**Background**

Electronics labs and small development teams wait days for prototype circuit boards. They want a desktop circuit board printer that makes one at the bench. It jets silver ink and UV-cured insulator in layers. With other heads, changed by hand, it later lays solder paste and places parts. This project covers the machine and its inkjet head; the other two heads follow on the same mount. The labs run the machine themselves and pay for its repairs, so worn parts should be standard and changed with hand tools.

**Goals**

- Take boards up to 140 x 140 mm and hold them at up to 150 °C, reached within 10 minutes.
- Register layers and parts to 0.1 mm after calibration, also after a head change.
- Let the user change heads without tools.
- Carry heads of up to 1 kg and work of up to 0.3 kg, at 80 mm/s in the plane and 15 mm/s vertically.
- Keep at least eight cut tapes, eight kinds of loose parts and nozzle cleaning within the head's reach.
- Pass over parts 20 mm tall while carrying another as tall.
- Keep the head up when power fails. A stop control at hand must cut motion and heat.

**Constraints**

- Desk space, with all travel: 420 mm wide, 600 mm deep, 450 mm high. Mass: 18 kg at most.
- Supply: one external 24 V, 250 W unit.
- Ink: a bought thermal inkjet cartridge, 19 mm wide, with 300 nozzles over 12.7 mm, 52 contacts and 12 V drive.
- Tape: 8, 12 and 16 mm, to EIA-481.
- Use: indoors, on a bench, with people reaching in.
- Volume: 100 a year, as a middle-priced product.
- The maker is a small machine builder with a general workshop. Its suppliers cover machining, sheet metal, castings, mouldings, extrusions, printed parts, coatings and circuit assembly.

## Design

**Where the travel goes**

The head has to visit more than the board. Tapes, loose parts, a nozzle wiper and a camera that finds the nozzle after a head change must all lie within its reach. I can move the head in both directions over a fixed bed, or hold the gantry still and move the bed. A fixed bed saves depth, but the whole gantry then travels. It is over 300 mm wide, so it needs a screw on each side or it racks. I move the bed. It costs 293 mm of bed plate plus 222 mm of travel, 515 mm in all, and the brief allows 600.

The wiper lies 211 mm behind the camera window, which sets the Y travel. The end plates stand 340 mm apart inside. Two bearing blocks on each rod, 82 mm between centres and 36 mm long, leave 340 - 82 - 36 = 222 mm. Spreading the blocks would steady the bed but take travel millimetre for millimetre. The bed must also come forward until the wiper is under the nozzle, so the blocks sit towards its front, and the rear of the hot plate overhangs them. Placing force there is a thing to watch: I have yet to calculate how far it tips the bed.

X gets 211 mm: 306 mm between the uprights, less 76 mm of carriage, 8 mm of rubber buffer and 11 mm of bearing housing. The outermost parts pocket and tape slot are 191 mm apart. Z gets 50 mm, so the nozzle runs from 1 to 51 mm above the plate.

**Screws, and what they push**

A belt on a 20-tooth, 2 mm pulley moves 40 mm a turn, or 0.2 mm for each full step of a 200-step motor. Microsteps divide that, but friction can still leave the motor a good part of a full step behind, which is too coarse for 0.1 mm. An 8 mm lead gives 0.04 mm, and 80 mm/s is only 10 turns a second. X and Y therefore have Tr8x8 screws with sprung nuts against backlash, driven directly by NEMA 17 motors.

At 55% efficiency, X peaks at 2π x 0.22 N m x 0.55 / 0.008 m = 95 N, and Y at 138 N with its 0.32 N m motor. I count on 62% of that at speed: 58 N and 85 N. Loaded, the carriage should weigh about 4 kg and the bed about 3 kg, so 2 m/s² takes 8 N at most, plus friction. Each of these screws runs in two 626 bearings, with a 0.2 mm shim between the outer rings. The end nut draws the inner rings together until the play is gone.

Z has a 2 mm lead. Its efficiency is about 28%, and a screw below half cannot be driven backwards by its load, so the head stays up without a brake. At full current this axis would press with 281 N, and people reach in here. I run it at half current: 141 N peak, 87 N at speed, against 20 N for 2 kg of slide and head. When the head presses down, the screw pulls its bearing upwards. A press fit would have to carry that by friction, and be driven out for repair. The bearing slides into its seat instead, and two washers that lap 1 mm over the outer ring clamp it. The seat is 5.8 mm deep for a 6 mm ring, since a ring may be 0.12 mm narrow.

**Keeping the head straight**

The X rods are 12 mm shafts, one above the other, 76 mm apart. With 4 kg at mid-span, each carries 20 N over 306 mm and sags 0.06 mm if its ends are taken as hinged. An 8 mm rod would sag 0.29 mm.

The nozzle hangs 103 mm ahead of the rods and, at printing height, about 160 mm below the screw. A 1 kg head there puts 9.8 x 103 / 76 = 13 N on each rod, in opposite directions. With hinged ends this swings the nozzle about 0.16 mm at mid-span. The bow repeats, so calibration can map it, but heads of different mass need their own maps.

The uprights are 8 mm plates. Left free above their lower fixing, they would lean 0.35 mm under X's 95 N. The folded back panel ties them together and keeps their upper part square, so that they bend mainly in the short stretch between stiffener and panel. It also carries the electronics. Two dowels at each joint of a leg set the uprights square, with slots in the stiffeners so that hole spacing may stray.

**Heat on a moving bed**

The hot plate is aluminium, 160 x 157 x 5 mm, and weighs 0.34 kg. Raising it by 130 K takes 0.34 x 900 x 130 = 40 kJ, or 4.4 minutes from a 150 W mat before losses. Its corner fixings move out 102 mm x 23.6e-6 x 130 = 0.3 mm. I stand it on four PPSU posts, 8 mm thick and 47 mm long, which bend that far and pass little heat. Short metal posts would do neither. The trays are aluminium too, since they sit 4 mm from the plate.

**Heads that come off by hand**

A clamp or bayonet would lock a head firmly, but it adds a lever, and its contacts may slide. I push the head straight on to two tapered pins, and four magnets hold it. The 22 spring contacts point the same way and push back with 22 x 0.5 = 11 N. With a 1 kg head tipping about its lower edge, each magnet must hold about 5.6 N. One contact is 0.5 mm short, so it closes last and opens first, and the head has 24 V only while it is closed.

The cartridge drops behind two hooks in a printed nylon shell and is held by a latch. Spring plungers press it against its datum faces. There is one bay, so the user swaps the silver cartridge for the insulator's between layers. A 4 W UV lamp stands on each side, so insulator can be cured in both print directions.

**Making a hundred a year**

A cast base or moulded covers would need tooling that this volume doesn't repay. Most flat plates are laser-cut from 6061, and their seats and accurate holes are machined afterwards. Bars are sawn and tapped. The stiffeners, back panel and the electronics box's roof are folded steel; the bed housing and box cover are folded aluminium, to save mass. The carriage block, Z slide, foot plate, nut bracket, trays and purge station are milled from solid, and the dock cover and head shell are printed in PA12. Motors, screws, bushings, bearings, chains, switches, camera and computer are bought.

**Leads, build and repair**

Three drag chains carry the leads. The bed's chain bends to 18 mm, which is 7.5 diameters of its thickest 2.4 mm lead; the other two bend to 28 mm for leads of up to 4 mm. The supply feeds 9.5 A at most: 6.3 for the mat, 1.4 for the drives, 0.9 for the head, 0.9 for the rest. The stop button drops a relay that cuts motors, heater and head, while the logic stays alive.

I build the base and Y drive first, then the bed. Next come the left upright and X rods, the carriage from the right, and the right upright. Z, dock, back panel, X chain and box follow, and the head goes on last. For repairs, the box cover comes off by four screws, and its looms leave by open slots; only the fan and supply plugs have to be pulled. The wiper and purge felt lift out.

**Check against the brief**

- **Size:** met without the hood. It is 367 mm wide from motor to screw tip, 515 mm deep over the bed's travel, and 404 mm high. That leaves 53, 85 and 46 mm for the hood.
- **Mass:** 13.7 to 14.7 kg expected without the hood; to be weighed. The hood needs 0.9 m² of wall, or 2.2 kg in 2 mm polycarbonate before lock and hinges. With a bed housing and box cover of steel, 1.3 kg heavier, that could come to 18.2 kg and break the 18 kg. In aluminium it comes to 16.9 kg, which leaves 1.1 kg for lock and hinges, or 0.5 kg if the hood fills the whole permitted space and so has 1.17 m² of wall.
- **Board size:** met. The plate is 160 x 157 mm and the nozzle covers a 140 mm square on it.
- **Heat:** 150 °C within 10 minutes is to be tested. With 0.3 kg of work, at about 1000 J/kg K, the 40 kJ becomes 79 kJ, or 8.8 minutes before losses. That leaves 11 kJ for the losses, which must be calculated; if they take more, the plate must be thinner.
- **Registration to 0.1 mm:** to be tested. The rods' bow is the main risk, and the drives run open loop, so a lost step isn't seen until the next homing. The software needs a bow map for each head, and a correction for the 0.3 mm that the hot plate's corners move out.
- **Head change:** no tools, met. The magnets' hold is to be tested.
- **Payload and speed:** the forces are ample on paper; to be tested at speed.
- **Parts supply and cleaning:** met in the plane, with nine tape lanes, nine pockets, a wiper and a purge well. To pick from tape, the placing head's tip must hang at least 6 mm lower than the inkjet nozzle.
- **Tall parts:** the room is there; to be tested with the placing head. A 1.6 mm board and two 20 mm parts need 41.6 mm. Software lifts the inkjet nozzle to 50.5 mm, and a tip 6 mm lower to 44.5 mm.
- **Power failure and stop:** met by the Z screw and the relay.
- **People reaching in:** missed, as the hot plate, UV lamps and screws are unguarded.
- **Supply:** met with the inkjet head, at 9.5 A x 24 V = 228 W of the 250 W.
- **Cartridge and tape:** the cartridge's fit is met, with a 20 mm bay for its 19 mm. The tape's is missed: the lanes are 0.2 mm over nominal width, but EIA-481 lets tape be 0.3 mm over, and embossed 12 and 16 mm tape can be deeper than the lanes' 4 mm. The tape tray needs wider lanes, and deeper ones for those two sizes. The nozzle drive is to be tested.
- **Repair with standard parts and hand tools:** partly met. Bearings and bushings are catalogue parts, and the Z bearing slides out once its screw and washers are off, but the lead screws need machined ends. Whether ready-machined lead screws from the maker will do as spares is a question for the buyer.
- **Price:** not costed. Parts and assembly must be priced for 100 a year, and the buyer asked what sum "middle-priced" means.

I accept some limits, but not the missing guards or the tight tape lanes. Nothing on the hot plate clamps the board, so it has to be taped down to keep its place between layers. The plate stops at 150 °C, so solder paste must melt below that. The hot plate and UV lamps are unguarded, and the screws have no bellows. With people reaching in, the machine can't be released like that: all three belong under a tinted hood that stops the lamps' 395 nm light, locked until the lamps are off, the axes stand still and the plate is cool to the touch, and with the stop button outside it. It may weigh 3.3 kg at most, and each cartridge swap will have to wait for the plate to cool. Its shape, hinges and lock, and the circuit that frees the lock, have still to be worked out, and the model doesn't have it yet. Software stops the nozzle 1.5 mm above the bare plate, so thin film needs a backing sheet. The nozzle drivers' pinout must be checked against their data sheet, and their pulse timing and the order of the 52 contacts against the cartridge's, before boards are ordered.

design.py (build123d, millimetres) builds the pieces and their assembly, and ends with product, the parts list, where each made piece names the folder of its shop programs. Its other words: bodies: what moves as one, the first standing still; joins: how the copies of a body hold; joints: a tree, each at 0 in the pose drawn; stops: copies that meet at the end of a range; loops: pins that close a linkage; couples: gears, screws, belts and cables; cables: drawn only; order: each copy with the way it comes from, and how far; show: about six seconds of the product at work; in_place: wound, tied or threaded where it sits; yearly: how many are made in a year; spec: the ratings, loads, sizes and flows of such a product; drives: what moves each axis; tools: tool points with their payload; unit: two parts of one bought reducer or screw. Part 1 of 4:

FILE: design.py
"""Desktop circuit board printer: a fixed gantry with X and Z over a heated bed that runs in Y, with its inkjet head fitted."""

import functools
import math
from typing import NamedTuple

from build123d import *


X, Y, Z = Vector(1, 0, 0), Vector(0, 1, 0), Vector(0, 0, 1)
ZERO = Vector(0, 0, 0)
BOTH = (-1, 1)
CUT = Mode.SUBTRACT

# ---------------------------------------------------------------- standard sizes
PITCH = {2: 0.4, 2.5: 0.45, 3: 0.5, 4: 0.7, 5: 0.8, 6: 1.0}
CLEARANCE = {2: 2.4, 2.5: 2.9, 3: 3.4, 4: 4.5, 5: 5.5, 6: 6.6}
HEX_KEY = {2: 1.5, 2.5: 2, 3: 2.5, 4: 3, 5: 4, 6: 5}
CAP_HEAD = {2: 3.8, 2.5: 4.5, 3: 5.5, 4: 7, 5: 8.5, 6: 10}  # ISO 4762
CLINCH = {3: (4.2, 6.3, 1.5), 4: (5.4, 7.9, 2), 5: (6.4, 8.7, 2)}  # shank, body, height
WASHER_BORE, WASHER_D, WASHER_T = 5.3, 10, 1  # ISO 7089 M5
DRILL_POINT = 118
LEAD_IN = 0.4
MOTOR_W, MOTOR_HOLES, MOTOR_PILOT, MOTOR_SHAFT_D, MOTOR_SHAFT_L = 42.3, 31, 22, 5, 24  # NEMA 17
MOTOR_CAP, MOTOR_L, X_MOTOR_L, MOTOR_THREAD = 8.5, 35, 30, 4.8
COUPLING_D, COUPLING_L, COUPLING_STEP, COUPLING_SCREWS = 18, 25, 12.5, (5, 20)
SCREW_D, JOURNAL_D, FLAT_DEPTH, XY_LEAD, Z_LEAD = 8, 6, 0.5, 8, 2  # Tr8x8 and Tr8x2, leads
NUT_FLANGE_D, NUT_FLANGE_T, NUT_PILOT_D, NUT_PILOT_L, NUT_CIRCLE, NUT_BORE = 22, 3.5, 10.2, 11, 16, 10.5
BEARING_D, BEARING_W, BEARING_LIP, BEARING_PLAY = 19, 6, 16, 0.01  # 626
SHIM_BORE, SHIM_T = 13, 0.2  # DIN 988, between the outer rings of a bearing pair
PAIR_W = 2 * BEARING_W + SHIM_T
ROD_D, BUSHING_D, BUSHING_L = 12, 21, 30  # LM12UU
Z_ROD_D, Z_BUSHING_D, Z_BUSHING_L = 8, 15, 24  # LM8UU
ROD_PLAY, ROD_SEAT, ROD_THREAD = 0.04, 3, 13
BLOCK_W, BLOCK_L, BLOCK_H, BLOCK_CENTRE, BLOCK_HOLES = 42, 36, 28, 15, (30.5, 26)  # SC12UU
SWITCH_W, SWITCH_T, SWITCH_FOOT, SWITCH_HOLES, SWITCH_ENDS = 18, 10, 6, 12, (-5, 25)
CHAIN_PITCH, CHAIN_W, CHAIN_H, CHAIN_FLOOR, CHAIN_SOLE, CHAIN_NUT_FLOOR, CHAIN_END, CHAIN_HOLES = 20, 23, 15, 9.5, 5, 2.1, 24, (9, 19)
CHAIN_CAMBER, CHAIN_R = 3, 28  # a link bends back by so many degrees, and forward to this radius; its stops are not drawn
DOWEL_D, DOWEL_L, DOWEL_FIT = 4, 10, 0.02  # ISO 2338: tight in one piece, free in the other
GROMMET_LEAD, GROMMET_SMALL, GROMMET_LARGE, GROMMET_SQUEEZE, LOOM_SLOT = 8, 11, 16, 0.4, 11

# ---------------------------------------------------------------- base and Y axis
BASE_W, BASE_L, BASE_Z, BASE_TOP = 300, 356, 13, 59
END_T, SIDE_T, FLOOR_T = 8, 12, 1.5
SIDE_X = (BASE_W - SIDE_T) / 2
CORNER_Z = (23, 53)
SPARE_HOLES = ((70, 21), (97, 21), (250, 21), (274, 21), (268, 49))
SPARE_PITS = ((16, 49), (16, 21), (30, 21))
FOOT_Y, FOOT_D, FOOT_STEM = (31, 325), 24, 13
BEAM_X, BEAM_Z, BEAM_W, BEAM_H, BEAM_HOLES = 58.5, 24.5, 40, 20, 29
Y_ROD_X, Y_ROD_Z, Y_SCREW_Z = 72.5, 51, 36  # Y motor at the rear
HOUSING_D, HOUSING_T, HOUSING_HOLES, HOUSING_SINK, SPIGOT_D, SPIGOT_L = 42, 11, 31, 3, 24, 5
XY_COUPLING, Z_COUPLING = 15, 13.8  # from the motor's face
Y_TIP, Z_TIP = HOUSING_T + SPIGOT_L - PAIR_W, 4
Y_SWITCH = Plane((SIDE_T - BASE_W / 2, 101, 28), Y, X)
Y_CHAIN_X, Y_CHAIN_ENDS, Y_CHAIN_LINKS, Y_CHAIN_R = -26, (116, 187), 9, 18  # its pivots under the bed and on the floor
Y_CHAIN_FLOOR, Y_CHAIN_CAMBER = 8.5, 2
BED_ENTRY, SWITCH_ENTRY, STOP_ENTRY = Vector(-29.5, BASE_L, 22), Vector(-115, BASE_L, 22), Vector(115, BASE_L, 22)
STOP, STOP_RECESS = Vector(BASE_W / 2, 84, 38), (28, 8)  # in the right side, by the operator's hand

# ---------------------------------------------------------------- bed
BED_W, BED_Y, BED_T = 280, (13, 306), 4
BED_Z = Y_ROD_Z + BLOCK_CENTRE
DECK_Z = BED_Z + BED_T
BLOCK_Y = (66, 148)
BRACKET_W, BRACKET_Y, BRACKET_Z = 26, (92, 106), 22
Y_FLAG, Y_FLAG_D, Y_FLAG_L = Vector(-123, 139, BED_Z), 8, 26
BED_CABLE = Vector(Y_CHAIN_X, 160, DECK_Z)
BED_SOCKET, SOCKET_L, SOCKET_W, SOCKET_HOLES, SOCKET_FOOT, PLUG_L = Vector(10, BED_CABLE.Y, DECK_Z), 22, 13, 22, 2.5, 10
SHEET = 1.5
CASE_W, CASE_Y, CASE_TOP = 220, (17, 285), 110
CASE_NOTCH = (-89, -80)
RAIL_L, RAIL_W, RAIL_H, RAIL_HOLES, RAIL_FEET, RAIL_Y = 134, 8, 10, 118, 80, 142.5  # rails behind the housing's screws
HOT_X, HOT_Y, HOT_TOP, HOT_T, HOT_INSET = (-57, 103), (98, 255), 122, 5, 7
POST_D, HEATER_T, HEATER_INSET, FUSE_BOX = 8, 1.5, 12, (24, 14)
FUSE_AT = Vector(-20, BED_CABLE.Y, CASE_TOP)
WINDOW, WINDOW_D, WINDOW_T, WINDOW_HOLE = Vector(-80, 59, CASE_TOP), 42, 2, 36
CAMERA_W, CAMERA_HOLES, CAMERA_LIFT, LIGHT_LIFT = 32, 28, 6, 22
LIGHT_D, LIGHT_BORE, PCB_T = 46, 15, 1.6
TRAY_H, TAPE_COVER_T, POCKET_DEPTH, POCKET_R, TAPE_PLAY, LANE_END = 10, 2.5, 1.5, 2.5, 0.2, 2
TRAY_X, TRAY_Y, POCKET_Y, POCKET_L, POCKET_W, POCKET_PITCH = (-104, -61), (86, 250), 168, 40, 10, (13, 43)
TAPE_X, TAPE_Y, TAPE_SLOT_Y, TAPE_DEPTH = (-57, 107), (31, 94), (61, 89), 4
TAPE_LANES = ((-35, 8), (-21, 8), (-7, 8), (10, 8), (24, 8), (38, 8), (55, 12), (73, 12), (97, 16))  # place, tape width to EIA-481
TAPE_SEAMS = (TAPE_X[0], 0, 45, 81, TAPE_X[1])
SPROCKET_EDGE, POCKET_OFFSET, POCKET_MARGIN = 1.75, 1.25, 3.6  # EIA-481: holes from the right edge, pockets left of the middle, and the tape's width less its widest pocket's
SPROCKET_D, SPROCKET_L, SPROCKET_Y, TAPE_PAD_Y = 1.5, 8, 37, (42, 89)
PURGE_X, PURGE_Y, PURGE_WELL, WIPER_X, WIPER_T = (22, 88), (259, 281), (59, 85), 28, 2

# ---------------------------------------------------------------- gantry and X axis
STIFFENER_T, STIFFENER_Y, STIFFENER_LEG = 3, (298, 376), 21
STIFFENER_SHOULDER, STIFFENER_TOP, STIFFENER_HEEL = 136, 150, 40
UPRIGHT_T, UPRIGHT_Y, UPRIGHT_Z = 8, (318, 364), (32, 348)
INNER_X = BASE_W / 2 + STIFFENER_T
OUTER_X = INNER_X + UPRIGHT_T
X_AXIS_Y, X_AXIS_Z, X_ROD_GAP = 338, 285.5, 76
X_ROD_Z = [X_AXIS_Z + s * X_ROD_GAP / 2 for s in BOTH]
X_TIP, BUFFER_L, BUFFER_BORE = 18, 8, 11.6
SIDE_DOWELS, UPRIGHT_DOWELS = ((310, 53), (341, 31)), ((356, 52), (326, 90))  # they set each leg square and upright
DOWEL_SLOT = 5  # the second of each pair stands in a slot that points at the first, so that their spacing may stray
PLUG_Z = (214, 336)
CLIP = Vector(-OUTER_X, 346, 164)
PANEL_T, PANEL_Y, PANEL_Z, PANEL_TAB_Y = 2, 360, (165, UPRIGHT_Z[1]), 340
PANEL_TABS = ((PANEL_Z[0], 228), (334, PANEL_Z[1]))
TAB_PLAY = 0.3  # to each upright, for the folds and the powder coat; the screws draw the tabs up
PANEL_BACK = PANEL_Y + PANEL_T
X_SWITCH = Plane((-138, PANEL_Y, 208), -X, -Y)
X_SWITCH_HOLE = Vector(-140.5, PANEL_Y, 226)
BOX_W, BOX_Z, PILLAR_L, PILLAR_X, PILLAR_Z = 270, 170, 50, 124.5, (190, 332)  # electronics box
BOX_BACK = PANEL_BACK + PILLAR_L + SHEET
SHELF_TOP, SHELF_LIP, SHELF_STUDS, SHELF_STUD_Z = 351, 14, (-100, 0, 100), 342
SHELF_CABLE = Vector(42, 403, SHELF_TOP)
STANDOFF_L = 10
MOTION_SIZE, MOTION_HOLES = (150, 110), [(x, y) for x in (-70, 0, 70) for y in (-50, 50)]
MOTION_AT = Plane((-40, PANEL_Y + STANDOFF_L, 255), -X, Y)
MOTION_PLUGS = {"supply": (-56, -45), "stop": (-68, -14), "heater": (-16, -45), "bed": (16, -48), "Y switch": (34, -48), "X switch": (49, -48), "fan": (68, -30),
                "Y motor": (56, 46), "X motor": (35, 46), "Z motor": (14, 46), "head power": (-22, 46), "head data": (-52, 46), "Z switch": (-68, 30), "computer": (-68, 8)}
COMPUTER_SIZE, COMPUTER_HOLES = (85, 56), [(x, y) for x in (-39, 19) for y in (-24.5, 24.5)]  # Raspberry Pi pattern, 58 x 49
COMPUTER_AT = Plane((88.5, PANEL_Y + STANDOFF_L, 283), X, Y)
FAN_W, FAN_T, FAN_HOLES, FAN = 60, 15, 50, Vector(-40, BOX_BACK - SHEET, 262)
JACK, ROCKER = Vector(45, BOX_BACK, 197), Vector(80, BOX_BACK, 197)
JACK_D, STOP_D, STOP_HOLE, PANEL_PLAY, ROCKER_HOLE = 16, 16, 16.5, 0.4, (19.2, 12.9)  # panel cut-outs
X_EXIT, BASE_EXIT = Vector(-BOX_W / 2, 380, 285), Vector(-BOX_W / 2, 388, 208)

# ---------------------------------------------------------------- carriage, Z axis and head: x counts from the Z screw
CARRIAGE_X = -50
CARRIAGE_W, CARRIAGE_Y, CARRIAGE_Z = 72, (315, 353), (232, 339)
COUPLING_RECESS, NUT_RECESS = (22, 30), (24, 28)  # diameter and depth
BACK_T, WING_X, WING_Z = 6, 63, (275, 341)
BACK_Y = CARRIAGE_Y[0] - BACK_T
FOOT_PLATE_Z, FOOT_PLATE_Y, FOOT_PLATE_NOSE = (171, 183), (284, 340), 64
BAR_Z, BAR_Y = (SHELF_TOP, 366), (CARRIAGE_Y[0], 340)
MOTOR_PLATE_T, CHEEK_T, CHEEK_Y = 3, 2, 303
Z_MOTOR_Z = BAR_Z[1] + MOTOR_PLATE_T
Z_AXIS_Y, Z_ROD_X, Z_ROD_SEAT = 296, 25.5, 6
Z_BEARING_LAP, Z_BEARING_PROUD = 1, 0.2  # two washers reach so far over the outer ring, which stands so far out of its seat
SLIDE_W, SLIDE_Y, SLIDE_Z, SLIT_W = 70, (277, 308), (237, 285), 1.5
Z_BUSHING_Z = (SLIDE_Z[0], 268)
Z_DOWN, Z_UP = 15, 35
Z_SWITCH = Plane((47, BACK_Y, 333), -X, -Y)
Z_FLAG_T = 3
HEAD_PLATE_T = 6
HEAD_PLATE_Y = SLIDE_Y[0] - HEAD_PLATE_T
DOCK_W, DOCK_Y, DOCK_Z, DOCK_WALL, DOCK_R = 66, 200, 238.5, 2.5, 5
FRAME_Z, FRAME_W = (268, 276), 60.6
CONTACT_Z, CONTACT_GRID, CONTACT_PITCH, CONTACT_H, CONTACT_PINS, TARGET_T = 227.5, (11, 2), 2, 7.4, 1, 1  # spring contacts at their working height
DOCK_CONTACT_FREE, DOCK_CONTACT_STROKE, DOCK_CONTACT_SHORT = 9, 2.3, 0.5  # long-stroke pins, so that the short one presses too
DOCK_CONTACT_PINS = CONTACT_H - (DOCK_CONTACT_FREE - DOCK_CONTACT_STROKE)
DOCK_BOARD_W, DOCK_BOARD_Z, TONGUE_W, TONGUE_END, DOCK_STANDOFF_L = 56, (12, 39.5), 33, -4, 10  # from the contacts' middle
DOCK_HOLES = [(s * x, y) for s in BOTH for x, y in ((12.5, 7), (24, 22))]
DOCK_BOARD_AT = Plane((0, SLIDE_Y[0] - DOCK_STANDOFF_L, CONTACT_Z), X, -Y)
DOCK_PLUGS, DOCK_NOTCH = {"head power": (0, 34.5), "head data": (0, 26.5)}, (17, 14)
GUIDE_T, GUIDE_Y, GUIDE_TOP, GUIDE_GAP, GUIDE_LEAD = 8, 259, 190, 61, (2.5, 4)
HEAD_W, HEAD_Y, HEAD_Z, HEAD_WALL, HEAD_R, HEAD_BACK_T = 60, 206, (142, 237.5), 2.5, 4, 3
HEAD_BACK = HEAD_PLATE_Y - HEAD_BACK_T
PINS = [Vector(s * 24, HEAD_PLATE_Y, 205) for s in BOTH]
MAGNETS = [Vector(s * x, HEAD_PLATE_Y, z) for s in BOTH for x, z in ((12, 184), (23, 216))]  # the upper two oppose the spring contacts
PIN_D, PIN_BOND, PIN_PROUD, PIN_LAND, PIN_TIP = 5, 0.03, 10, 1, 1.6
MAGNET_D, MAGNET_T, MAGNET_SINK, INSERT_D, INSERT_L = 10, 3, 0.1, 4, 4
HEAD_NOTCH_W, HEAD_NOTCH_Z = TONGUE_W + 4, CONTACT_Z + TONGUE_END - 2.5
HEAD_BOARD_SIZE, HEAD_HOLES = (38, 66), [(x, y) for x in (-15, 15) for y in (-29, 13)]
HEAD_BOARD_AT = Plane((0, DOCK_BOARD_AT.origin.Y - PCB_T - CONTACT_H - TARGET_T, 200), X, -Y)
HEAD_BOARD_LIFT = round(HEAD_PLATE_Y - HEAD_BOARD_AT.origin.Y)
HEAD_CONTACTS = (0, CONTACT_Z - HEAD_BOARD_AT.origin.Z)
CARTRIDGE_CONTACTS, CARTRIDGE_GRID = [(s * 2.75, -17) for s in BOTH], (2, 13)
LAMP_PLUGS = [(s * 14.5, -20.5) for s in BOTH]
CARTRIDGE_W, CARTRIDGE_Y, CARTRIDGE_Z = 19, (185, 248), (150, 225)
SNOUT_W, SNOUT_Y, NOZZLE_Z, RIDGE_Y, RIDGE_H = 15, 222, 138, (214, 222), 1.5
NOZZLE_Y, NOZZLE_PLATE, SWATH_W = (SNOUT_Y + CARTRIDGE_Y[1]) / 2, (6, 14, 0.2), 12.7
LUG_L, LUG_H, KEY_Y, KEY_Z, KEY_DEPTH = 8, 1, 236, (189, 192), 1.5  # the cartridge's datum lugs and keyway
PLUNGER_D, PLUNGER_L, PLUNGER_PIN, PLUNGER_PROUD = 4, 9, 1.8, 1.2  # pushed in by 0.3 of its 1.5 stroke
PLUNGER_INSERT_D, PLUNGER_INSERT_L, PLUNGER_SEAT = 5, 8, 10.5  # the insert's mouth from the cartridge
LAMP_X, LAMP_W, LAMP_Z = 20, 12, (142.5, 166)
X_CHAIN_LINKS, X_CHAIN_SPAN, X_CHAIN_REACH = 10, 57, -40  # between its runs, and from its first pivot to its last
Z_CHAIN_HEADINGS, Z_CHAIN_RAISED = (-2, -4, 0, 16, 30, 41, 55, 79, 114, 152, 176), (0, 0, 0, 0, 0, 9, 47, 89, 130, 170, 180)  # as it stands, and with the head right up
Y_CHAIN_AT = Plane((Y_CHAIN_X, Y_CHAIN_ENDS[0], BED_Z - Y_CHAIN_FLOOR), -Y, X)
X_CHAIN_AT = Plane((0, BAR_Y[1] + CHAIN_FLOOR, SHELF_TOP + CHAIN_W / 2), -X, -Z)
Z_CHAIN_AT = Plane((52.5, 291, BAR_Z[1] - CHAIN_FLOOR), -Y, X)
ANGLE_T = 2

CARRIAGE = Pos(CARRIAGE_X, 0, 0)
X_DRIVE = Plane((-OUTER_X, X_AXIS_Y, X_AXIS_Z), -Y, X)
Y_DRIVE = Plane((0, BASE_L, Y_SCREW_Z), Z, -Y)
Z_DRIVE = Plane((0, Z_AXIS_Y, Z_MOTOR_Z), -Y, -Z)
X_HOUSING = Plane((INNER_X, X_AXIS_Y, X_AXIS_Z), Z, -X)
Y_HOUSING = Plane((0, 0, Y_SCREW_Z), Z, -Y)
X_NUT = Plane((CARRIAGE_W / 2 - NUT_RECESS[1], X_AXIS_Y, X_AXIS_Z), Z, X)
Y_NUT = Plane((0, BRACKET_Y[0], Y_SCREW_Z), Z, -Y)
Z_NUT = Plane((0, Z_AXIS_Y, SLIDE_Z[1]), X, Z)
X_SCREW_L = OUTER_X + INNER_X + SPIGOT_L - PAIR_W - XY_COUPLING - COUPLING_STEP
Y_SCREW_L = BASE_L - SPIGOT_L - XY_COUPLING - COUPLING_STEP
Z_SCREW_L = Z_MOTOR_Z - FOOT_PLATE_Z[1] - Z_BEARING_PROUD - Z_COUPLING - COUPLING_STEP
X_ROD_L = 2 * (INNER_X + ROD_SEAT)
Y_ROD_L = BASE_L - 2 * (END_T - ROD_SEAT)
Z_ROD_L = BAR_Z[1] - FOOT_PLATE_Z[1] + Z_ROD_SEAT
# Travel between the hard stops; the controller keeps 2 mm inside them, and 0.5 mm on Z, where the nozzle then dips 1 mm into the wiper. Y takes it from the wiper to the camera.
X_RANGE = (BUFFER_L - INNER_X + CARRIAGE_W / 2 + CHEEK_T - CARRIAGE_X, INNER_X - HOUSING_T - CARRIAGE_W / 2 - CHEEK_T - CARRIAGE_X)
Y_RANGE = (END_T + BLOCK_L / 2 - BLOCK_Y[0], BASE_L - END_T - BLOCK_L / 2 - BLOCK_Y[1])


# ---------------------------------------------------------------- features
class Screw(NamedTuple):
    """A standard screw: the face under its head, the way it points, and the thickness that it clamps."""
    name: str
    at: Vector
    along: Vector
    grip: float

    @property
    def d(self):
        return float(self.name.split(" M")[1].split("x")[0])

    @property
    def length(self):
        return float(self.name.split("x")[1])


class Bore(NamedTuple):
    """A hole from its mouth inward: drilled, tapped, reamed or a flat-bottomed seat. mouth: across its countersink or lead-in."""
    kind: str
    at: Vector
    along: Vector
    d: float
    depth: float
    through: bool = False
    mouth: float = 0

    @property
    def core(self):
        """Diameter and depth of the drill under a thread."""
        return round(self.d - PITCH[self.d], 2), self.depth + (0 if self.through else math.ceil(4 * PITCH[self.d]) / 2)


def screws(name, spots, along, grip):
    return [Screw(name, Vector(spot), along, grip) for spot in spots]


def pattern(plane, spots, height=0):
    return [plane.from_local_coords((x, y, height)) for x, y in spots]


def square(size):
    return [(a * size / 2, b * size / 2) for a in BOTH for b in BOTH]


def contact_grid(columns, rows):
    return [((i - (columns - 1) / 2) * CONTACT_PITCH, (k - (rows - 1) / 2) * CONTACT_PITCH) for i in range(columns) for k in range(rows)]


def pair(size):
    return [(s * size / 2, 0) for s in BOTH]


def facing(group, way):
    return [s for s in group if s.along.dot(way) > 0.5]


def beside(group, hand):
    return [s for s in group if s.at.X * hand > 0]


def clearance(group, thick=None, skip=0):
    """Through holes for the screws, beginning skip under their heads."""
    return [Bore("drilled", s.at + s.along * skip, s.along, CLEARANCE[s.d], thick or s.grip - skip, True, round(2.24 * s.d + 0.05, 1) if "10642" in s.name and not skip else 0) for s in group]


def tapped(group, through=0):
    """Threads for the screws: through a wall, or blind to a pitch and a half past their tips."""
    return [Bore("tapped", s.at + s.along * s.grip, s.along, s.d, through or math.ceil(2 * (s.length - s.grip + 1.5 * PITCH[s.d])) / 2, bool(through)) for s in group]


def clinched(group, thick):
    """Holes for the clinch nuts that the screws go into."""
    return [Bore("drilled", s.at + s.along * s.grip, s.along, CLINCH[s.d][0], thick, True) for s in group]


def opening(at, along, d, thick):
    return Bore("drilled", Vector(at), along, d, thick, True)


def seat(at, along, d, depth, through=False):
    return Bore("seat", Vector(at), along, d, depth, through, d + 2 * LEAD_IN)


def reamed(at, along, d, thick):
    return Bore("reamed", Vector(at), along, d, thick, True, d + 2 * LEAD_IN)


@functools.cache
def bore_shape(hole):
    r, point = hole.d / 2, 1 / math.tan(math.radians(DRILL_POINT / 2))
    outline = [(0, 0), (hole.mouth / 2, 0), (r, hole.mouth / 2 - r)] if hole.mouth else [(0, 0), (r, 0)]
    outline.append((r, hole.depth))
    if hole.through or hole.kind == "seat":
        outline.append((0, hole.depth))
    elif hole.kind == "tapped":
        core, depth = hole.core
        outline += [(core / 2, hole.depth), (core / 2, depth), (0, depth + point * core / 2)]
    else:
        outline.append((0, hole.depth + point * r))
    return Solid.revolve(Face(Wire.make_polygon([(x, 0, z) for x, z in outline])), 360, Axis.Z)


def drill(holes, origin=ZERO):
    """Cuts the holes in the piece that is being built about that origin."""
    for h in holes:
        add(Plane(h.at - origin, z_dir=h.along) * bore_shape(h._replace(at=None, along=None)), mode=CUT)


def plan(origin, z):
    """Sketch planes that carry the layout's own sizes into a piece built about origin."""
    return Plane(Z * z - origin, X, Z)


def front(origin, y):
    return Plane(Y * y - origin, X, -Y)


def side(origin, x):
    return Plane(X * x - origin, Y, X)


def span(across, up, radius=0, mode=Mode.ADD):
    """A rectangle between limits."""
    with Locations((sum(across) / 2, sum(up) / 2)):
        size = abs(across[1] - across[0]), abs(up[1] - up[0])
        RectangleRounded(*size, radius, mode=mode) if radius else Rectangle(*size, mode=mode)


def slab(origin, xs, ys, zs, mode=Mode.ADD):
    """A box between limits."""
    with Locations(Vector(min(xs), min(ys), min(zs)) - origin):
        Box(*(abs(b - a) for a, b in (xs, ys, zs)), align=Align.MIN, mode=mode)


def barrel(d, zs, at=(0, 0), mode=Mode.ADD):
    """A cylinder along z between limits."""
    with Locations((*at, sum(zs) / 2)):
        Cylinder(d / 2, abs(zs[1] - zs[0]), mode=mode)


def hexagon(flats, zs, mode=Mode.ADD):
    with BuildSketch(Plane.XY.offset(zs[0])) as section:
        RegularPolygon(flats / 2, 6, major_radius=False)
    extrude(section.sketch, amount=zs[1] - zs[0], mode=mode)


def turned(outline):
    """A body of revolution about z through (radius, z)."""
    with BuildSketch(Plane.XZ) as section:
        Polygon(*outline, align=None)
    revolve(section.sketch, Axis.Z)


def flange(root, out, up, width, height, t):
    """A flange folded at an inner radius of one thickness. root: the middle of the bend's start, on the outer face; height counts from that face."""
    with BuildSketch(Plane(root, out, out.cross(up))) as section:
        with BuildLine():
            CenterArc((0, 2 * t), 2 * t, -90, 90)
            Polyline((2 * t, 2 * t), (2 * t, height), (t, height), (t, 2 * t))
            CenterArc((0, 2 * t), t, 0, -90)
            Line((0, t), (0, 0))
        make_face()
    extrude(section.sketch, amount=width / 2, both=True)


def about(width, middle=0):
    return middle - width / 2, middle + width / 2


def inset(limits, by):
    return limits[0] + by, limits[1] - by


def mid(limits):
    return sum(limits) / 2


def mirrored(half):
    return [*half, *((-x, y) for x, y in half[::-1])]


def looped(links, radius, reach):
    """Headings of a chain's links: its pivots lie on two straight runs and a half circle, which travels half as far as the moving end."""
    def point(run, along):
        turn = min(max((along - run) / radius, 0), math.pi)
        return complex(min(along, run) + radius * math.sin(turn) - max(along - run - math.pi * radius, 0), radius * (1 - math.cos(turn)))

    run = (links * CHAIN_PITCH - math.pi * radius) / 2
    for _ in range(12):
        along, points = 0, [0j]
        for _ in range(links):
            for _ in range(12):
                along += CHAIN_PITCH - abs(point(run, along) - points[-1])
            points.append(point(run, along))
        run += (reach - points[-1].real) / 2
    return [round(math.degrees(math.atan2(abs((b - a).imag), (b - a).real)), 3) for a, b in zip(points, points[1:])]


def x_headings(x):
    return looped(X_CHAIN_LINKS, X_CHAIN_SPAN / 2, X_CHAIN_REACH + x)


def y_headings(y):
    return looped(Y_CHAIN_LINKS, Y_CHAIN_R, Y_CHAIN_ENDS[0] + y - Y_CHAIN_ENDS[1])


def z_headings(z):
    return [low + (high - low) * max(z, 0) / Z_UP for low, high in zip(Z_CHAIN_HEADINGS, Z_CHAIN_RAISED)]


def bends(headings):
    return [b - a for a, b in zip((0, *headings), headings)]


class Chain(NamedTuple):
    """A drag chain from one body to another. floor: from its pivots to its brackets' soles."""
    axis: str
    plane: Plane
    headings: list
    on: str
    to: str
    radius: float = CHAIN_R
    floor: float = CHAIN_FLOOR
    camber: float = CHAIN_CAMBER

    @property
    def frame(self):
        return CARRIAGE if self.on == "carriage" else Location()

    @property
    def link_range(self):
        return -self.camber, math.ceil(2 * math.degrees(math.asin(CHAIN_PITCH / 2 / self.radius)))

    @property
    def pivots(self):
        points = [Vector(0, 0)]
        for heading in self.headings:
            points.append(points[-1] + X.rotate(Axis.Z, heading) * CHAIN_PITCH)
        return points

    @property
    def places(self):
        """The first bracket, each link, and the last bracket."""
        return [self.plane.location * Pos(at) * Rot(0, 0, heading) for at, heading in zip([ZERO, *self.pivots], (0, *self.headings, 180))]

    @property
    def bodies(self):
        return [f"{self.axis.lower()} link {k + 1}" for k in range(len(self.headings))]

    def holes(self, way):
        return [(self.places[0 if way < 0 else -1] * Pos(at)).position for at in bracket_holes(way, self.floor)]

    def nut_seats(self, way):
        return [Plane(at + Y * CHAIN_NUT_FLOOR, X, Y) for at in bracket_holes(way, self.floor)]

    def nuts(self, way):
        return [self.frame * self.places[0 if way < 0 else -1] * plane.location for plane in self.nut_seats(way)]


def bracket_holes(way, floor):
    """way is -1 for the bracket before the first link, and 1 for that after the last."""
    return [Vector(way * x, -floor) for x in CHAIN_HOLES]


X_CHAIN, Z_CHAIN = Chain("X", X_CHAIN_AT, x_headings(0), "carriage", "frame"), Chain("Z", Z_CHAIN_AT, Z_CHAIN_HEADINGS, "carriage", "head")
Y_CHAIN = Chain("Y", Y_CHAIN_AT, y_headings(0), "bed", "frame", Y_CHAIN_R, Y_CHAIN_FLOOR, Y_CHAIN_CAMBER)
CHAINS = (X_CHAIN, Y_CHAIN, Z_CHAIN)


# ---------------------------------------------------------------- screws: each set gives the holes in the pieces that it joins
def at_both_ends(name, spots, grip, washer=0):
    return screws(name, [(x, -washer, z) for x, z in spots], Y, grip + washer) + screws(name, [(x, BASE_L + washer, z) for x, z in spots], -Y, grip + washer)


def at_both_sides(name, x, spots, grip, way=1):
    return [screw for s in BOTH for screw in screws(name, [(s * x, y, z) for y, z in spots], X * (-s * way), grip)]


def on_plane(name, plane, spots, height, grip):
    return screws(name, pattern(plane, spots, height), -plane.z_dir, grip)


NUT_HOLES = square(NUT_CIRCLE / math.sqrt(2))
CORNER_SCREWS = at_both_ends("ISO7380 M4x16", [(s * SIDE_X, z) for s in BOTH for z in CORNER_Z], END_T)
BEAM_SCREWS = at_both_ends("ISO4762 M5x20", [(s * BEAM_X + x, BEAM_Z) for s in BOTH for x in about(BEAM_HOLES)], END_T, WASHER_T)
Y_ROD_SCREWS = at_both_ends("ISO7380 M5x16", [(s * Y_ROD_X, Y_ROD_Z) for s in BOTH], END_T - ROD_SEAT)
FLOOR_SCREWS = screws("ISO7380 M3x8", [(s * x, y, BASE_Z - FLOOR_T) for s in BOTH for x, y in ((95, END_T / 2), (SIDE_X, 170), (95, BASE_L - END_T / 2))], Z, FLOOR_T)
Y_MOTOR_SCREWS = on_plane("ISO4762 M3x12", Y_DRIVE, square(MOTOR_HOLES), END_T, END_T)
Y_HOUSING_SCREWS = on_plane("ISO4762 M3x16", Y_HOUSING, pair(HOUSING_HOLES), HOUSING_T - HOUSING_SINK, HOUSING_T - HOUSING_SINK)
Y_SWITCH_SCREWS = on_plane("ISO4762 M3x12", Y_SWITCH, pair(SWITCH_HOLES), SWITCH_FOOT, SWITCH_FOOT)
Y_NUT_SCREWS = on_plane("ISO4762 M3x10", Y_NUT, NUT_HOLES, NUT_FLANGE_T, NUT_FLANGE_T)
FLOOR_CHAIN_SCREWS = screws("ISO7380 M3x6", [p - Z * FLOOR_T for p in Y_CHAIN.holes(1)], Z, FLOOR_T)

BLOCKS = [Vector(s * Y_ROD_X, y, Y_ROD_Z) for s in BOTH for y in BLOCK_Y]
BLOCK_SCREWS = screws("ISO7380 M5x12", [(b.X + x, b.Y + y, DECK_Z) for b in BLOCKS for x in about(BLOCK_HOLES[0]) for y in about(BLOCK_HOLES[1])], -Z, BED_T)
BRACKET_SCREWS = screws("ISO4762 M4x12", [(s * 8, mid(BRACKET_Y), DECK_Z) for s in BOTH], -Z, BED_T)
Y_FLAG_SCREWS = screws("ISO4762 M5x12", [Y_FLAG + Z * BED_T], -Z, BED_T)
BED_CHAIN_SCREWS = screws("ISO7380 M3x10", [p + Z * BED_T for p in Y_CHAIN.holes(-1)], -Z, BED_T)
SOCKET_SCREWS = screws("ISO7380 M3x6", [BED_SOCKET + (0, y, SOCKET_FOOT) for y in about(SOCKET_HOLES)], -Z, SOCKET_FOOT)
RAILS = [Plane((0, CASE_Y[0] + SHEET + RAIL_W / 2, DECK_Z), X, Z), Plane((0, CASE_Y[1] - SHEET - RAIL_W / 2, DECK_Z), -X, Z),
         *(Plane((s * (CASE_W / 2 - SHEET - RAIL_W / 2), RAIL_Y, DECK_Z), Y * s, Z) for s in BOTH)]
RAIL_SCREWS = [s for rail in RAILS for s in on_plane("ISO4762 M3x14", rail, pair(RAIL_FEET), RAIL_H, RAIL_H)]
CASE_SCREWS = [s for rail in RAILS for s in screws("ISO7380 M3x8", pattern(rail, [(x, -RAIL_W / 2 - SHEET) for x in about(RAIL_HOLES)], RAIL_H / 2), rail.y_dir, SHEET)]
POSTS = [Vector(x, y, DECK_Z) for x in inset(HOT_X, HOT_INSET) for y in inset(HOT_Y, HOT_INSET)]
POST_L = HOT_TOP - HOT_T - DECK_Z
POST_SCREWS = screws("ISO7380 M3x12", [p - Z * BED_T for p in POSTS], Z, BED_T)
HOT_SCREWS = screws("ISO10642 M3x12", [p + Z * (POST_L + HOT_T) for p in POSTS], -Z, HOT_T)
CAMERA_AT = Plane((WINDOW.X, WINDOW.Y, DECK_Z + CAMERA_LIFT), X.rotate(Axis.Z, 45), Z)
LIGHT_AT = CAMERA_AT.offset(PCB_T + LIGHT_LIFT)
LIGHT_SCREWS = on_plane("ISO4762 M2x6", LIGHT_AT, square(CAMERA_HOLES), PCB_T, PCB_T)
TRAY_SCREWS = screws("ISO10642 M3x16", [(x, y, CASE_TOP + TRAY_H) for x, y in zip(inset(TRAY_X, 6), inset(TRAY_Y, 7))], -Z, TRAY_H)
TAPE_SCREWS = screws("ISO10642 M3x16", [(x, y, CASE_TOP + TRAY_H) for x, y in ((-50, 41), (17, 48), (64, 48), (85.3, 48))], -Z, TRAY_H)
PURGE_SCREWS = screws("ISO7380 M3x8", [(x, mid(PURGE_Y), CASE_TOP + 4) for x in (40, 50)], -Z, 4)

STIFFENER_SCREWS = at_both_sides("ISO4762 M5x12", INNER_X + WASHER_T, [(311, 21)], WASHER_T + STIFFENER_T)
GANTRY_SCREWS = at_both_sides("ISO4762 M5x20", OUTER_X + WASHER_T, [(327, 44), (341, 40)], WASHER_T + UPRIGHT_T + STIFFENER_T)
UPRIGHT_SCREWS = at_both_sides("ISO4762 M5x14", OUTER_X + WASHER_T, [(326, 111), (355, 111), (339, 141)], WASHER_T + UPRIGHT_T)
X_ROD_SCREWS = at_both_sides("ISO10642 M5x16", OUTER_X, [(X_AXIS_Y, z) for z in X_ROD_Z], UPRIGHT_T - ROD_SEAT)
PANEL_SCREWS = at_both_sides("ISO7380 M4x12", OUTER_X, [(348, 218), (348, 341)], UPRIGHT_T + TAB_PLAY)
TAB_SCREWS = at_both_sides("ISO7380 M3x8", INNER_X - TAB_PLAY - PANEL_T, [(346, 188)], PANEL_T + TAB_PLAY, -1)
PLUG_SCREWS = screws("ISO4026 M3x5", [(s * (INNER_X + UPRIGHT_T / 2), UPRIGHT_Y[0], z) for s in BOTH for z in PLUG_Z], Y, 0)  # they blank four spare threads
CLIP_SCREWS = screws("ISO7380 M3x8", [CLIP - X * 1.5], X, 1.5)
X_MOTOR_SCREWS = on_plane("ISO4762 M3x12", X_DRIVE, square(MOTOR_HOLES), UPRIGHT_T, UPRIGHT_T)
X_HOUSING_SCREWS = on_plane("ISO4762 M3x16", X_HOUSING, pair(HOUSING_HOLES), HOUSING_T - HOUSING_SINK, HOUSING_T - HOUSING_SINK)
X_SWITCH_SCREWS = on_plane("ISO4762 M3x10", X_SWITCH, pair(SWITCH_HOLES), SWITCH_FOOT, SWITCH_FOOT)
PILLARS = [Vector(s * PILLAR_X, PANEL_BACK, z) for s in BOTH for z in PILLAR_Z]
PILLAR_SCREWS = screws("ISO7380 M4x8", [p - Y * PANEL_T for p in PILLARS], Y, PANEL_T)
COVER_SCREWS = screws("ISO7380 M4x8", [p + Y * (PILLAR_L + SHEET) for p in PILLARS], -Y, SHEET)
MOTION_SCREWS = on_plane("ISO7380 M3x6", MOTION_AT, MOTION_HOLES, PCB_T, PCB_T)
COMPUTER_SCREWS = on_plane("ISO4762 M2.5x6", COMPUTER_AT, COMPUTER_HOLES, PCB_T, PCB_T)
FAN_SCREWS = on_plane("ISO7380 M4x20", Plane(FAN, X, Y), square(FAN_HOLES), SHEET, SHEET + FAN_T)
X_CHAIN_FIXED = [p + X * CARRIAGE_X for p in X_CHAIN.holes(1)]
SHELF_CHAIN_SCREWS = screws("ISO7380 M3x6", [p + Y * SHEET for p in X_CHAIN_FIXED], -Y, SHEET)

X_NUT_SCREWS = on_plane("ISO4762 M3x10", X_NUT, NUT_HOLES, NUT_FLANGE_T, NUT_FLANGE_T)
CARRIAGE_SCREWS = screws("ISO10642 M5x16", [(s * 22, BACK_Y, z) for s in BOTH for z in about(40, X_AXIS_Z)], Y, BACK_T)
BAR_SCREWS = screws("ISO10642 M4x12", [(s * 7, BACK_Y, 357) for s in BOTH], Y, BACK_T)
FOOT_PLATE_SCREWS = screws("ISO4762 M3x20", [(s * 14, BACK_Y + BACK_T / 2, FOOT_PLATE_Z[0]) for s in BOTH], Z, FOOT_PLATE_Z[1] - FOOT_PLATE_Z[0])
CHEEK_SCREWS = screws("ISO4762 M3x8", [(-CARRIAGE_W / 2 - CHEEK_T, y, z) for z in (mid(FOOT_PLATE_Z), 358) for y in (BACK_Y + BACK_T / 2, 334)], X, CHEEK_T)
RETAINER_SCREWS = screws("ISO7380 M3x8", [(CARRIAGE_W / 2 + CHEEK_T, 321, z) for z in about(48, X_AXIS_Z)], -X, CHEEK_T)
Z_STOP_SCREWS = screws("ISO4762 M4x5", [(-13, BACK_Y, SLIDE_Z[0] - Z_DOWN - CAP_HEAD[4] / 2), (-13, BACK_Y, SLIDE_Z[1] + Z_UP + CAP_HEAD[4] / 2)], Y, 0)
Z_BEARING_SCREWS = screws("ISO7380 M5x12", [(x, Z_AXIS_Y, FOOT_PLATE_Z[1] + Z_BEARING_PROUD + WASHER_T) for x in about(BEARING_D + WASHER_D - 2 * Z_BEARING_LAP)], -Z, Z_BEARING_PROUD + WASHER_T)
Z_ROD_FOOT_SCREWS = screws("ISO10642 M4x16", [(s * Z_ROD_X, Z_AXIS_Y, FOOT_PLATE_Z[0]) for s in BOTH], Z, FOOT_PLATE_Z[1] - FOOT_PLATE_Z[0] - Z_ROD_SEAT)
Z_ROD_TOP_SCREWS = screws("ISO7380 M4x12", [(s * Z_ROD_X, Z_AXIS_Y, Z_MOTOR_Z) for s in BOTH], -Z, MOTOR_PLATE_T)
MOTOR_PLATE_SCREWS = screws("ISO7380 M4x10", [(s * 29, 325, Z_MOTOR_Z) for s in BOTH], -Z, MOTOR_PLATE_T)
Z_MOTOR_SCREWS = on_plane("ISO4762 M3x6", Z_DRIVE, square(MOTOR_HOLES), MOTOR_PLATE_T, MOTOR_PLATE_T)
Z_SWITCH_SCREWS = on_plane("ISO4762 M3x12", Z_SWITCH, pair(SWITCH_HOLES), SWITCH_FOOT, SWITCH_FOOT)
BAR_CHAIN_SCREWS = screws("ISO10642 M3x10", [p + Y * CHAIN_SOLE for p in X_CHAIN.holes(-1)], -Y, CHAIN_SOLE)
TOP_CHAIN_SCREWS = screws("ISO4762 M3x8", [p + Z * MOTOR_PLATE_T for p in Z_CHAIN.holes(-1)], -Z, MOTOR_PLATE_T)

Z_NUT_SCREWS = on_plane("ISO4762 M3x10", Z_NUT, NUT_HOLES, NUT_FLANGE_T, NUT_FLANGE_T)
JAW = SLIDE_W / 2 - Z_ROD_X - SLIT_W / 2
CLAMP_SCREWS = at_both_sides("ISO7380 M5x20", SLIDE_W / 2, [(283, 248), (283, 269)], JAW + SLIT_W)
Z_FLAG_SCREWS = screws("ISO4762 M3x8", [(x, 280.5, SLIDE_Z[1] + Z_FLAG_T) for x in (9, 19)], -Z, Z_FLAG_T)
HEAD_PLATE_SCREWS = screws("ISO10642 M4x12", [(s * 18, HEAD_PLATE_Y, z) for s in BOTH for z in (241, 258.5)], Y, HEAD_PLATE_T)
FRAME_SCREWS = screws("ISO10642 M4x16", [(s * 10, SLIDE_Y[0], mid(FRAME_Z)) for s in BOTH], -Y, HEAD_PLATE_T)
DOCK_GRIP = (DOCK_W - FRAME_W) / 2
DOCK_SIDE_SPOTS = [(y, mid(FRAME_Z)) for y in (210, 248)]
DOCK_SCREWS = (screws("ISO7380 M3x8", [(s * 14, DOCK_Y, mid(FRAME_Z)) for s in BOTH], Y, DOCK_GRIP)
               + screws("ISO7380 M3x8", [(-DOCK_W / 2, y, z) for y, z in DOCK_SIDE_SPOTS], X, DOCK_GRIP))
ANGLE_SCREWS = screws("ISO7380 M3x10", [(DOCK_W / 2 + ANGLE_T, y, z) for y, z in DOCK_SIDE_SPOTS], -X, DOCK_GRIP + ANGLE_T)
LOW_CHAIN_SCREWS = screws("ISO10642 M3x10", [p + Z * CHAIN_SOLE for p in Z_CHAIN.holes(1)], -Z, CHAIN_SOLE)
DOCK_BOARD_SCREWS = on_plane("ISO7380 M3x6", DOCK_BOARD_AT, DOCK_HOLES, PCB_T, PCB_T)
GUIDE_SCREWS = at_both_sides("ISO7380 M3x14", GUIDE_GAP / 2 + GUIDE_T, [(HEAD_PLATE_Y + HEAD_PLATE_T / 2, z) for z in about(26, mid((HEAD_Z[0], GUIDE_TOP)))], GUIDE_T)
SHELL_SCREWS = screws("ISO10642 M3x8", [(s * 24, HEAD_PLATE_Y, z) for s in BOTH for z in (172, 231)], -Y, HEAD_BACK_T)
LAMP_SCREWS = screws("ISO10642 M3x8", [(s * LAMP_X, HEAD_PLATE_Y, z) for s in BOTH for z in about(11, mid(LAMP_Z))], -Y, HEAD_BACK_T)
HEAD_BOARD_SCREWS = on_plane("ISO7380 M3x6", HEAD_BOARD_AT, HEAD_HOLES, PCB_T, PCB_T)
PLUNGERS = [Plane(at, z_dir=way) for at, way in (((CARTRIDGE_W / 2, 232, 177), X), ((CARTRIDGE_W / 2, 232, 199), X), ((0, 242.5, CARTRIDGE_Z[1]), Z))]


# ---------------------------------------------------------------- base
def end_plate_holes(way):
    """What both end plates have. way points from the plate into the base."""
    rods = facing(Y_ROD_SCREWS, way)
    return [*clearance(facing(CORNER_SCREWS, way) + rods), *clearance(facing(BEAM_SCREWS, way), skip=WASHER_T),
            *(seat(s.at + way * END_T, -way, ROD_D, ROD_SEAT) for s in rods), *tapped(FLOOR_SCREWS[0 if way.Y > 0 else 2::3])]


FRONT_PLATE = Y_HOUSING.origin
FRONT_PLATE_HOLES = [*end_plate_holes(Y), opening(FRONT_PLATE, Y, BEARING_LIP, END_T), seat(FRONT_PLATE, Y, SPIGOT_D, SPIGOT_L), *tapped(Y_HOUSING_SCREWS, END_T)]


def make_front_plate():
    with BuildPart() as plate:
        with BuildSketch(front(FRONT_PLATE, END_T)):
            span(about(BASE_W), (BASE_Z, BASE_TOP), 1.5)
        extrude(amount=END_T)
        drill(FRONT_PLATE_HOLES, FRONT_PLATE)
    return plate.part


REAR_PLATE = Y_DRIVE.origin
REAR_PLATE_HOLES = [*end_plate_holes(-Y), seat(REAR_PLATE, -Y, MOTOR_PILOT + 0.1, END_T, True), *clearance(Y_MOTOR_SCREWS),  # NEMA 17 face
                    *(opening(at, -Y, GROMMET_SMALL, END_T) for at in (BED_ENTRY, SWITCH_ENTRY, STOP_ENTRY))]


def make_rear_plate():
    with BuildPart() as plate:
        with BuildSketch(front(REAR_PLATE, BASE_L)):
            span(about(BASE_W), (BASE_Z, BASE_TOP), 1.5)
        extrude(amount=END_T)
        drill(REAR_PLATE_HOLES, REAR_PLATE)
    return plate.part


def side_origin(hand):
    return Vector(hand * SIDE_X, BASE_L / 2, mid((BASE_Z, BASE_TOP)))


def side_holes(hand):
    outer, inward = hand * BASE_W / 2, X * -hand
    return [*tapped(beside(CORNER_SCREWS, hand)), *tapped(beside(STIFFENER_SCREWS + GANTRY_SCREWS, hand), SIDE_T), *tapped(beside(Y_SWITCH_SCREWS + FLOOR_SCREWS[1::3], hand)),
            *(Bore("tapped", Vector(hand * SIDE_X, y, BASE_Z), Z, 6, FOOT_STEM + 2) for y in FOOT_Y),
            *(Bore("tapped", Vector(outer, y, z), inward, 4, SIDE_T, True) for y, z in SPARE_HOLES),
            *(Bore("drilled", Vector(outer, y, z), inward, 3, 1) for y, z in SPARE_PITS), *(reamed((outer, y, z), inward, DOWEL_D - DOWEL_FIT, SIDE_T) for y, z in SIDE_DOWELS),
            *([opening(STOP, inward, STOP_HOLE, SIDE_T), seat(STOP - X * SIDE_T, X, *STOP_RECESS)] if hand > 0 else [])]


def make_side(hand):
    """The left one carries the Y home switch, the right one the stop button."""
    with BuildPart() as bar:
        Box(SIDE_T, BASE_L - 2 * END_T, BASE_TOP - BASE_Z)
        drill(side_holes(hand), side_origin(hand))
    return bar.part


def make_left_side():
    return make_side(-1)


def make_right_side():
    return make_side(1)


BEAM = Vector(BEAM_X, BASE_L / 2, BEAM_Z)
BEAM_BORES = tapped(beside(BEAM_SCREWS, 1))


def make_beam():
    with BuildPart() as bar:
        Box(BEAM_W, BASE_L - 2 * END_T, BEAM_H)
        drill(BEAM_BORES, BEAM)
    return bar.part


FLOOR = Vector(0, BASE_L / 2, BASE_Z)
FLOOR_HOLES = [*clearance(FLOOR_SCREWS + FLOOR_CHAIN_SCREWS), *(opening((s * SIDE_X, y, BASE_Z), -Z, CLEARANCE[6], FLOOR_T) for s in BOTH for y in FOOT_Y)]


def make_floor():
    with BuildPart() as floor:
        with BuildSketch():
            RectangleRounded(BASE_W, BASE_L, 2)
        extrude(amount=-FLOOR_T)
        drill(FLOOR_HOLES, FLOOR)
    return floor.part


def end_threads(size, depth, length):
    return [Bore("tapped", ZERO, Z, size, depth), Bore("tapped", Z * length, -Z, size, depth)]


def make_rod(d, length, thread):
    """Ground shaft, g6, for ball bushings."""
    with BuildPart() as rod:
        barrel(d, (0, length))
        chamfer(rod.edges().filter_by(GeomType.CIRCLE), LEAD_IN)
        drill(end_threads(thread, ROD_THREAD, length))
    return rod.part


def make_x_rod():
    return make_rod(ROD_D, X_ROD_L, 5)


def make_y_rod():
    return make_rod(ROD_D, Y_ROD_L, 5)


def make_z_rod():
    return make_rod(Z_ROD_D, Z_ROD_L, 4)


SPIGOT_PLAY, HOUSING_GAP = 0.06, 0.3
HOUSING_BORES = [bore for x, y in pair(HOUSING_HOLES) for bore in (opening((x, y, HOUSING_T), -Z, CLEARANCE[3], HOUSING_T - HOUSING_GAP), Bore("seat", Vector(x, y, HOUSING_T), -Z, 6.5, HOUSING_SINK))]


def make_bearing_housing():
    """Its lip clamps the outer rings of two 626 bearings to the floor of the plate's recess; flange and spigot stand off, so that narrow bearings are clamped too.
    A shim parts the outer rings, and the screw's nut draws the inner rings together until the play is gone."""
    lip, spigot, end = PAIR_W - SPIGOT_L, (SPIGOT_D - SPIGOT_PLAY) / 2, HOUSING_GAP - SPIGOT_L
    with BuildPart() as housing:
        turned([(BEARING_LIP / 2, HOUSING_T), (BEARING_LIP / 2, lip), (BEARING_D / 2, lip), (BEARING_D / 2, end + LEAD_IN), (BEARING_D / 2 + LEAD_IN, end), (spigot - LEAD_IN, end),
                (spigot, end + LEAD_IN), (spigot, HOUSING_GAP), (HOUSING_D / 2, HOUSING_GAP), (HOUSING_D / 2, HOUSING_T - 1), (HOUSING_D / 2 - 1, HOUSING_T)])
        drill(HOUSING_BORES)
    return housing.part


# ---------------------------------------------------------------- bed
BED_PLATE = Vector(0, mid(BED_Y), BED_Z)

BED_PLATE_HOLES = [*clearance(BLOCK_SCREWS + BRACKET_SCREWS + Y_FLAG_SCREWS + POST_SCREWS + BED_CHAIN_SCREWS), *tapped(RAIL_SCREWS + SOCKET_SCREWS, BED_T), opening(BED_CABLE, -Z, GROMMET_SMALL, BED_T),
                   *(Bore("tapped", p, -Z, 2, BED_T, True) for p in pattern(CAMERA_AT, square(CAMERA_HOLES), -CAMERA_LIFT))]


def make_bed_plate():
    with BuildPart() as plate:
        with BuildSketch():
            RectangleRounded(BED_W, BED_Y[1] - BED_Y[0], 2)
        extrude(amount=BED_T)
        drill(BED_PLATE_HOLES, BED_PLATE)
    return plate.part


NUT_BRACKET = Y_NUT.origin
NUT_BRACKET_HOLES = [reamed(NUT_BRACKET, Y, NUT_BORE, BRACKET_Y[1] - BRACKET_Y[0]), *tapped(Y_NUT_SCREWS), *tapped(BRACKET_SCREWS)]


def make_nut_bracket():
    with BuildPart() as bracket:
        with BuildSketch(front(NUT_BRACKET, BRACKET_Y[1])) as outline:
            span(about(BRACKET_W), (BRACKET_Z, BED_Z))
            fillet(outline.vertices().group_by(Axis.Y)[0], 8)
        extrude(amount=BRACKET_Y[1] - BRACKET_Y[0])
        drill(NUT_BRACKET_HOLES, NUT_BRACKET)
    return bracket.part


Y_FLAG_BORE = tapped(Y_FLAG_SCREWS)[0]._replace(at=Z * Y_FLAG_L)


def make_y_flag():
    """The steel target of the Y home switch."""
    with BuildPart() as post:
        barrel(Y_FLAG_D, (0, Y_FLAG_L))
        chamfer(post.edges().filter_by(GeomType.CIRCLE), LEAD_IN)
        drill([Y_FLAG_BORE])
    return post.part


RAIL_BORES = [*(opening((x, 0, RAIL_H), -Z, CLEARANCE[3], RAIL_H) for x in about(RAIL_FEET)), *(Bore("tapped", Vector(x, -RAIL_W / 2, RAIL_H / 2), Y, 3, RAIL_W, True) for x in about(RAIL_HOLES))]


def make_rail():
    with BuildPart() as rail:
        slab(ZERO, about(RAIL_L), about(RAIL_W), (0, RAIL_H))
        drill(RAIL_BORES)
    return rail.part


BED_HOUSING = Vector(0, mid(CASE_Y), CASE_TOP)
BED_HOUSING_HOLES = [*clearance(CASE_SCREWS), *clinched(TRAY_SCREWS + TAPE_SCREWS + PURGE_SCREWS, SHEET), opening(WINDOW, -Z, WINDOW_HOLE, SHEET),
                     *(opening((p.X, p.Y, CASE_TOP), -Z, POST_D + 1, SHEET) for p in POSTS)]


def make_bed_housing():
    """Top and four walls from one blank, open at the corners."""
    wide, long, high = CASE_W - 4 * SHEET, CASE_Y[1] - CASE_Y[0] - 4 * SHEET, CASE_TOP - DECK_Z
    with BuildPart() as case:
        slab(ZERO, about(wide), about(long), (-SHEET, 0))
        for s in BOTH:
            flange(X * (s * wide / 2), X * s, -Z, long, high, SHEET)
            flange(Y * (s * long / 2), Y * s, -Z, wide, high, SHEET)
        slab(BED_HOUSING, CASE_NOTCH, (CASE_Y[1] - 8, CASE_Y[1]), (CASE_TOP - 8, CASE_TOP), CUT)
        with BuildSketch(plan(BED_HOUSING, CASE_TOP)):
            span(about(FUSE_BOX[0] + 4, FUSE_AT.X), about(FUSE_BOX[1] + 4, FUSE_AT.Y), 2)
        extrude(amount=-SHEET, mode=CUT)
        drill(BED_HOUSING_HOLES, BED_HOUSING)
    return case.part


POST_THREAD = 9


def make_post():
    """Keeps the hot plate's heat from the bed. PPSU bears 180 C for good, and bends by the 0.3 mm that the plate's corners move out at 150 C."""
    with BuildPart() as post:
        barrel(POST_D, (0, POST_L))
        chamfer(post.edges().filter_by(GeomType.CIRCLE), LEAD_IN)
        drill(end_threads(3, POST_THREAD, POST_L))
    return post.part


HOT_PLATE = Vector(mid(HOT_X), mid(HOT_Y), HOT_TOP - HOT_T)
HOT_PLATE_HOLES = clearance(HOT_SCREWS)


def make_hot_plate():
    with BuildPart() as plate:
        with BuildSketch(plan(HOT_PLATE, HOT_PLATE.Z)):
            span(HOT_X, HOT_Y, 2)
        extrude(amount=HOT_T)
        drill(HOT_PLATE_HOLES, HOT_PLATE)
    return plate.part


def make_window():
    with BuildPart() as window:
        barrel(WINDOW_D, (0, WINDOW_T))
    return window.part


PART_TRAY = Vector(mid(TRAY_X), mid(TRAY_Y), CASE_TOP)


def make_part_tray():
    """Nine shallow pockets for loose parts."""
    with BuildPart() as tray:
        with BuildSketch(plan(PART_TRAY, CASE_TOP)):
            span(TRAY_X, TRAY_Y, 1.5)
        extrude(amount=TRAY_H)
        with BuildSketch(plan(PART_TRAY, CASE_TOP + TRAY_H)):
            with Locations((PART_TRAY.X, POCKET_Y)), GridLocations(*POCKET_PITCH, 3, 3):
                RectangleRounded(POCKET_W, POCKET_L, POCKET_R)
        extrude(amount=-POCKET_DEPTH, mode=CUT)
        drill(clearance(TRAY_SCREWS), PART_TRAY)
    return tray.part


TAPE_TRAY = Vector(mid(TAPE_X), mid(TAPE_Y), CASE_TOP)
TAPE_TOP = CASE_TOP + TRAY_H - TAPE_COVER_T
LANE_Y, LANE_FLOOR = (TAPE_Y[0] - 2 * POCKET_R, TAPE_Y[1] - LANE_END), TAPE_TOP - TAPE_DEPTH
SPROCKETS = [Vector(x + tape / 2 - SPROCKET_EDGE, SPROCKET_Y, LANE_FLOOR) for x, tape in TAPE_LANES]
TAPE_TRAY_HOLES = [*clearance(TAPE_SCREWS, skip=TAPE_COVER_T), *(opening(at, -Z, SPROCKET_D + 0.05, LANE_FLOOR - CASE_TOP) for at in SPROCKETS)]


def make_tape_tray():
    """Lanes for cut tape. With its cover off, a strip is laid on the lane's pad and hooked over the pin by a sprocket hole."""
    with BuildPart() as tray:
        slab(TAPE_TRAY, TAPE_X, TAPE_Y, (CASE_TOP, TAPE_TOP))
        with BuildSketch(plan(TAPE_TRAY, TAPE_TOP)):
            for x, tape in TAPE_LANES:
                span(about(tape + TAPE_PLAY, x), LANE_Y, POCKET_R)
        extrude(amount=-TAPE_DEPTH, mode=CUT)
        drill(TAPE_TRAY_HOLES, TAPE_TRAY)
    return tray.part


def make_tape_pad(tape):
    """Soft sponge that fills the lane: the tape squeezes it by its own thickness, and is pressed up against the cover."""
    with BuildPart() as pad:
        slab(ZERO, about(tape - 1), about(TAPE_PAD_Y[1] - TAPE_PAD_Y[0]), (0, TAPE_DEPTH))
    return pad.part


def tape_pads(width):
    pad = make_tape_pad(width)
    return [Pos(x, mid(TAPE_PAD_Y), LANE_FLOOR) * pad for x, tape in TAPE_LANES if tape == width]


def cover_origin(k):
    return Vector(mid(TAPE_SEAMS[k:k + 2]), mid(TAPE_Y), TAPE_TOP)


def cover_holes(k):
    pins = [at for at in SPROCKETS if TAPE_SEAMS[k] < at.X < TAPE_SEAMS[k + 1]]
    return [*clearance([TAPE_SCREWS[k]], TAPE_COVER_T), *(opening(at + Z * TAPE_DEPTH, Z, SPROCKET_D + 0.3, TAPE_COVER_T) for at in pins)]
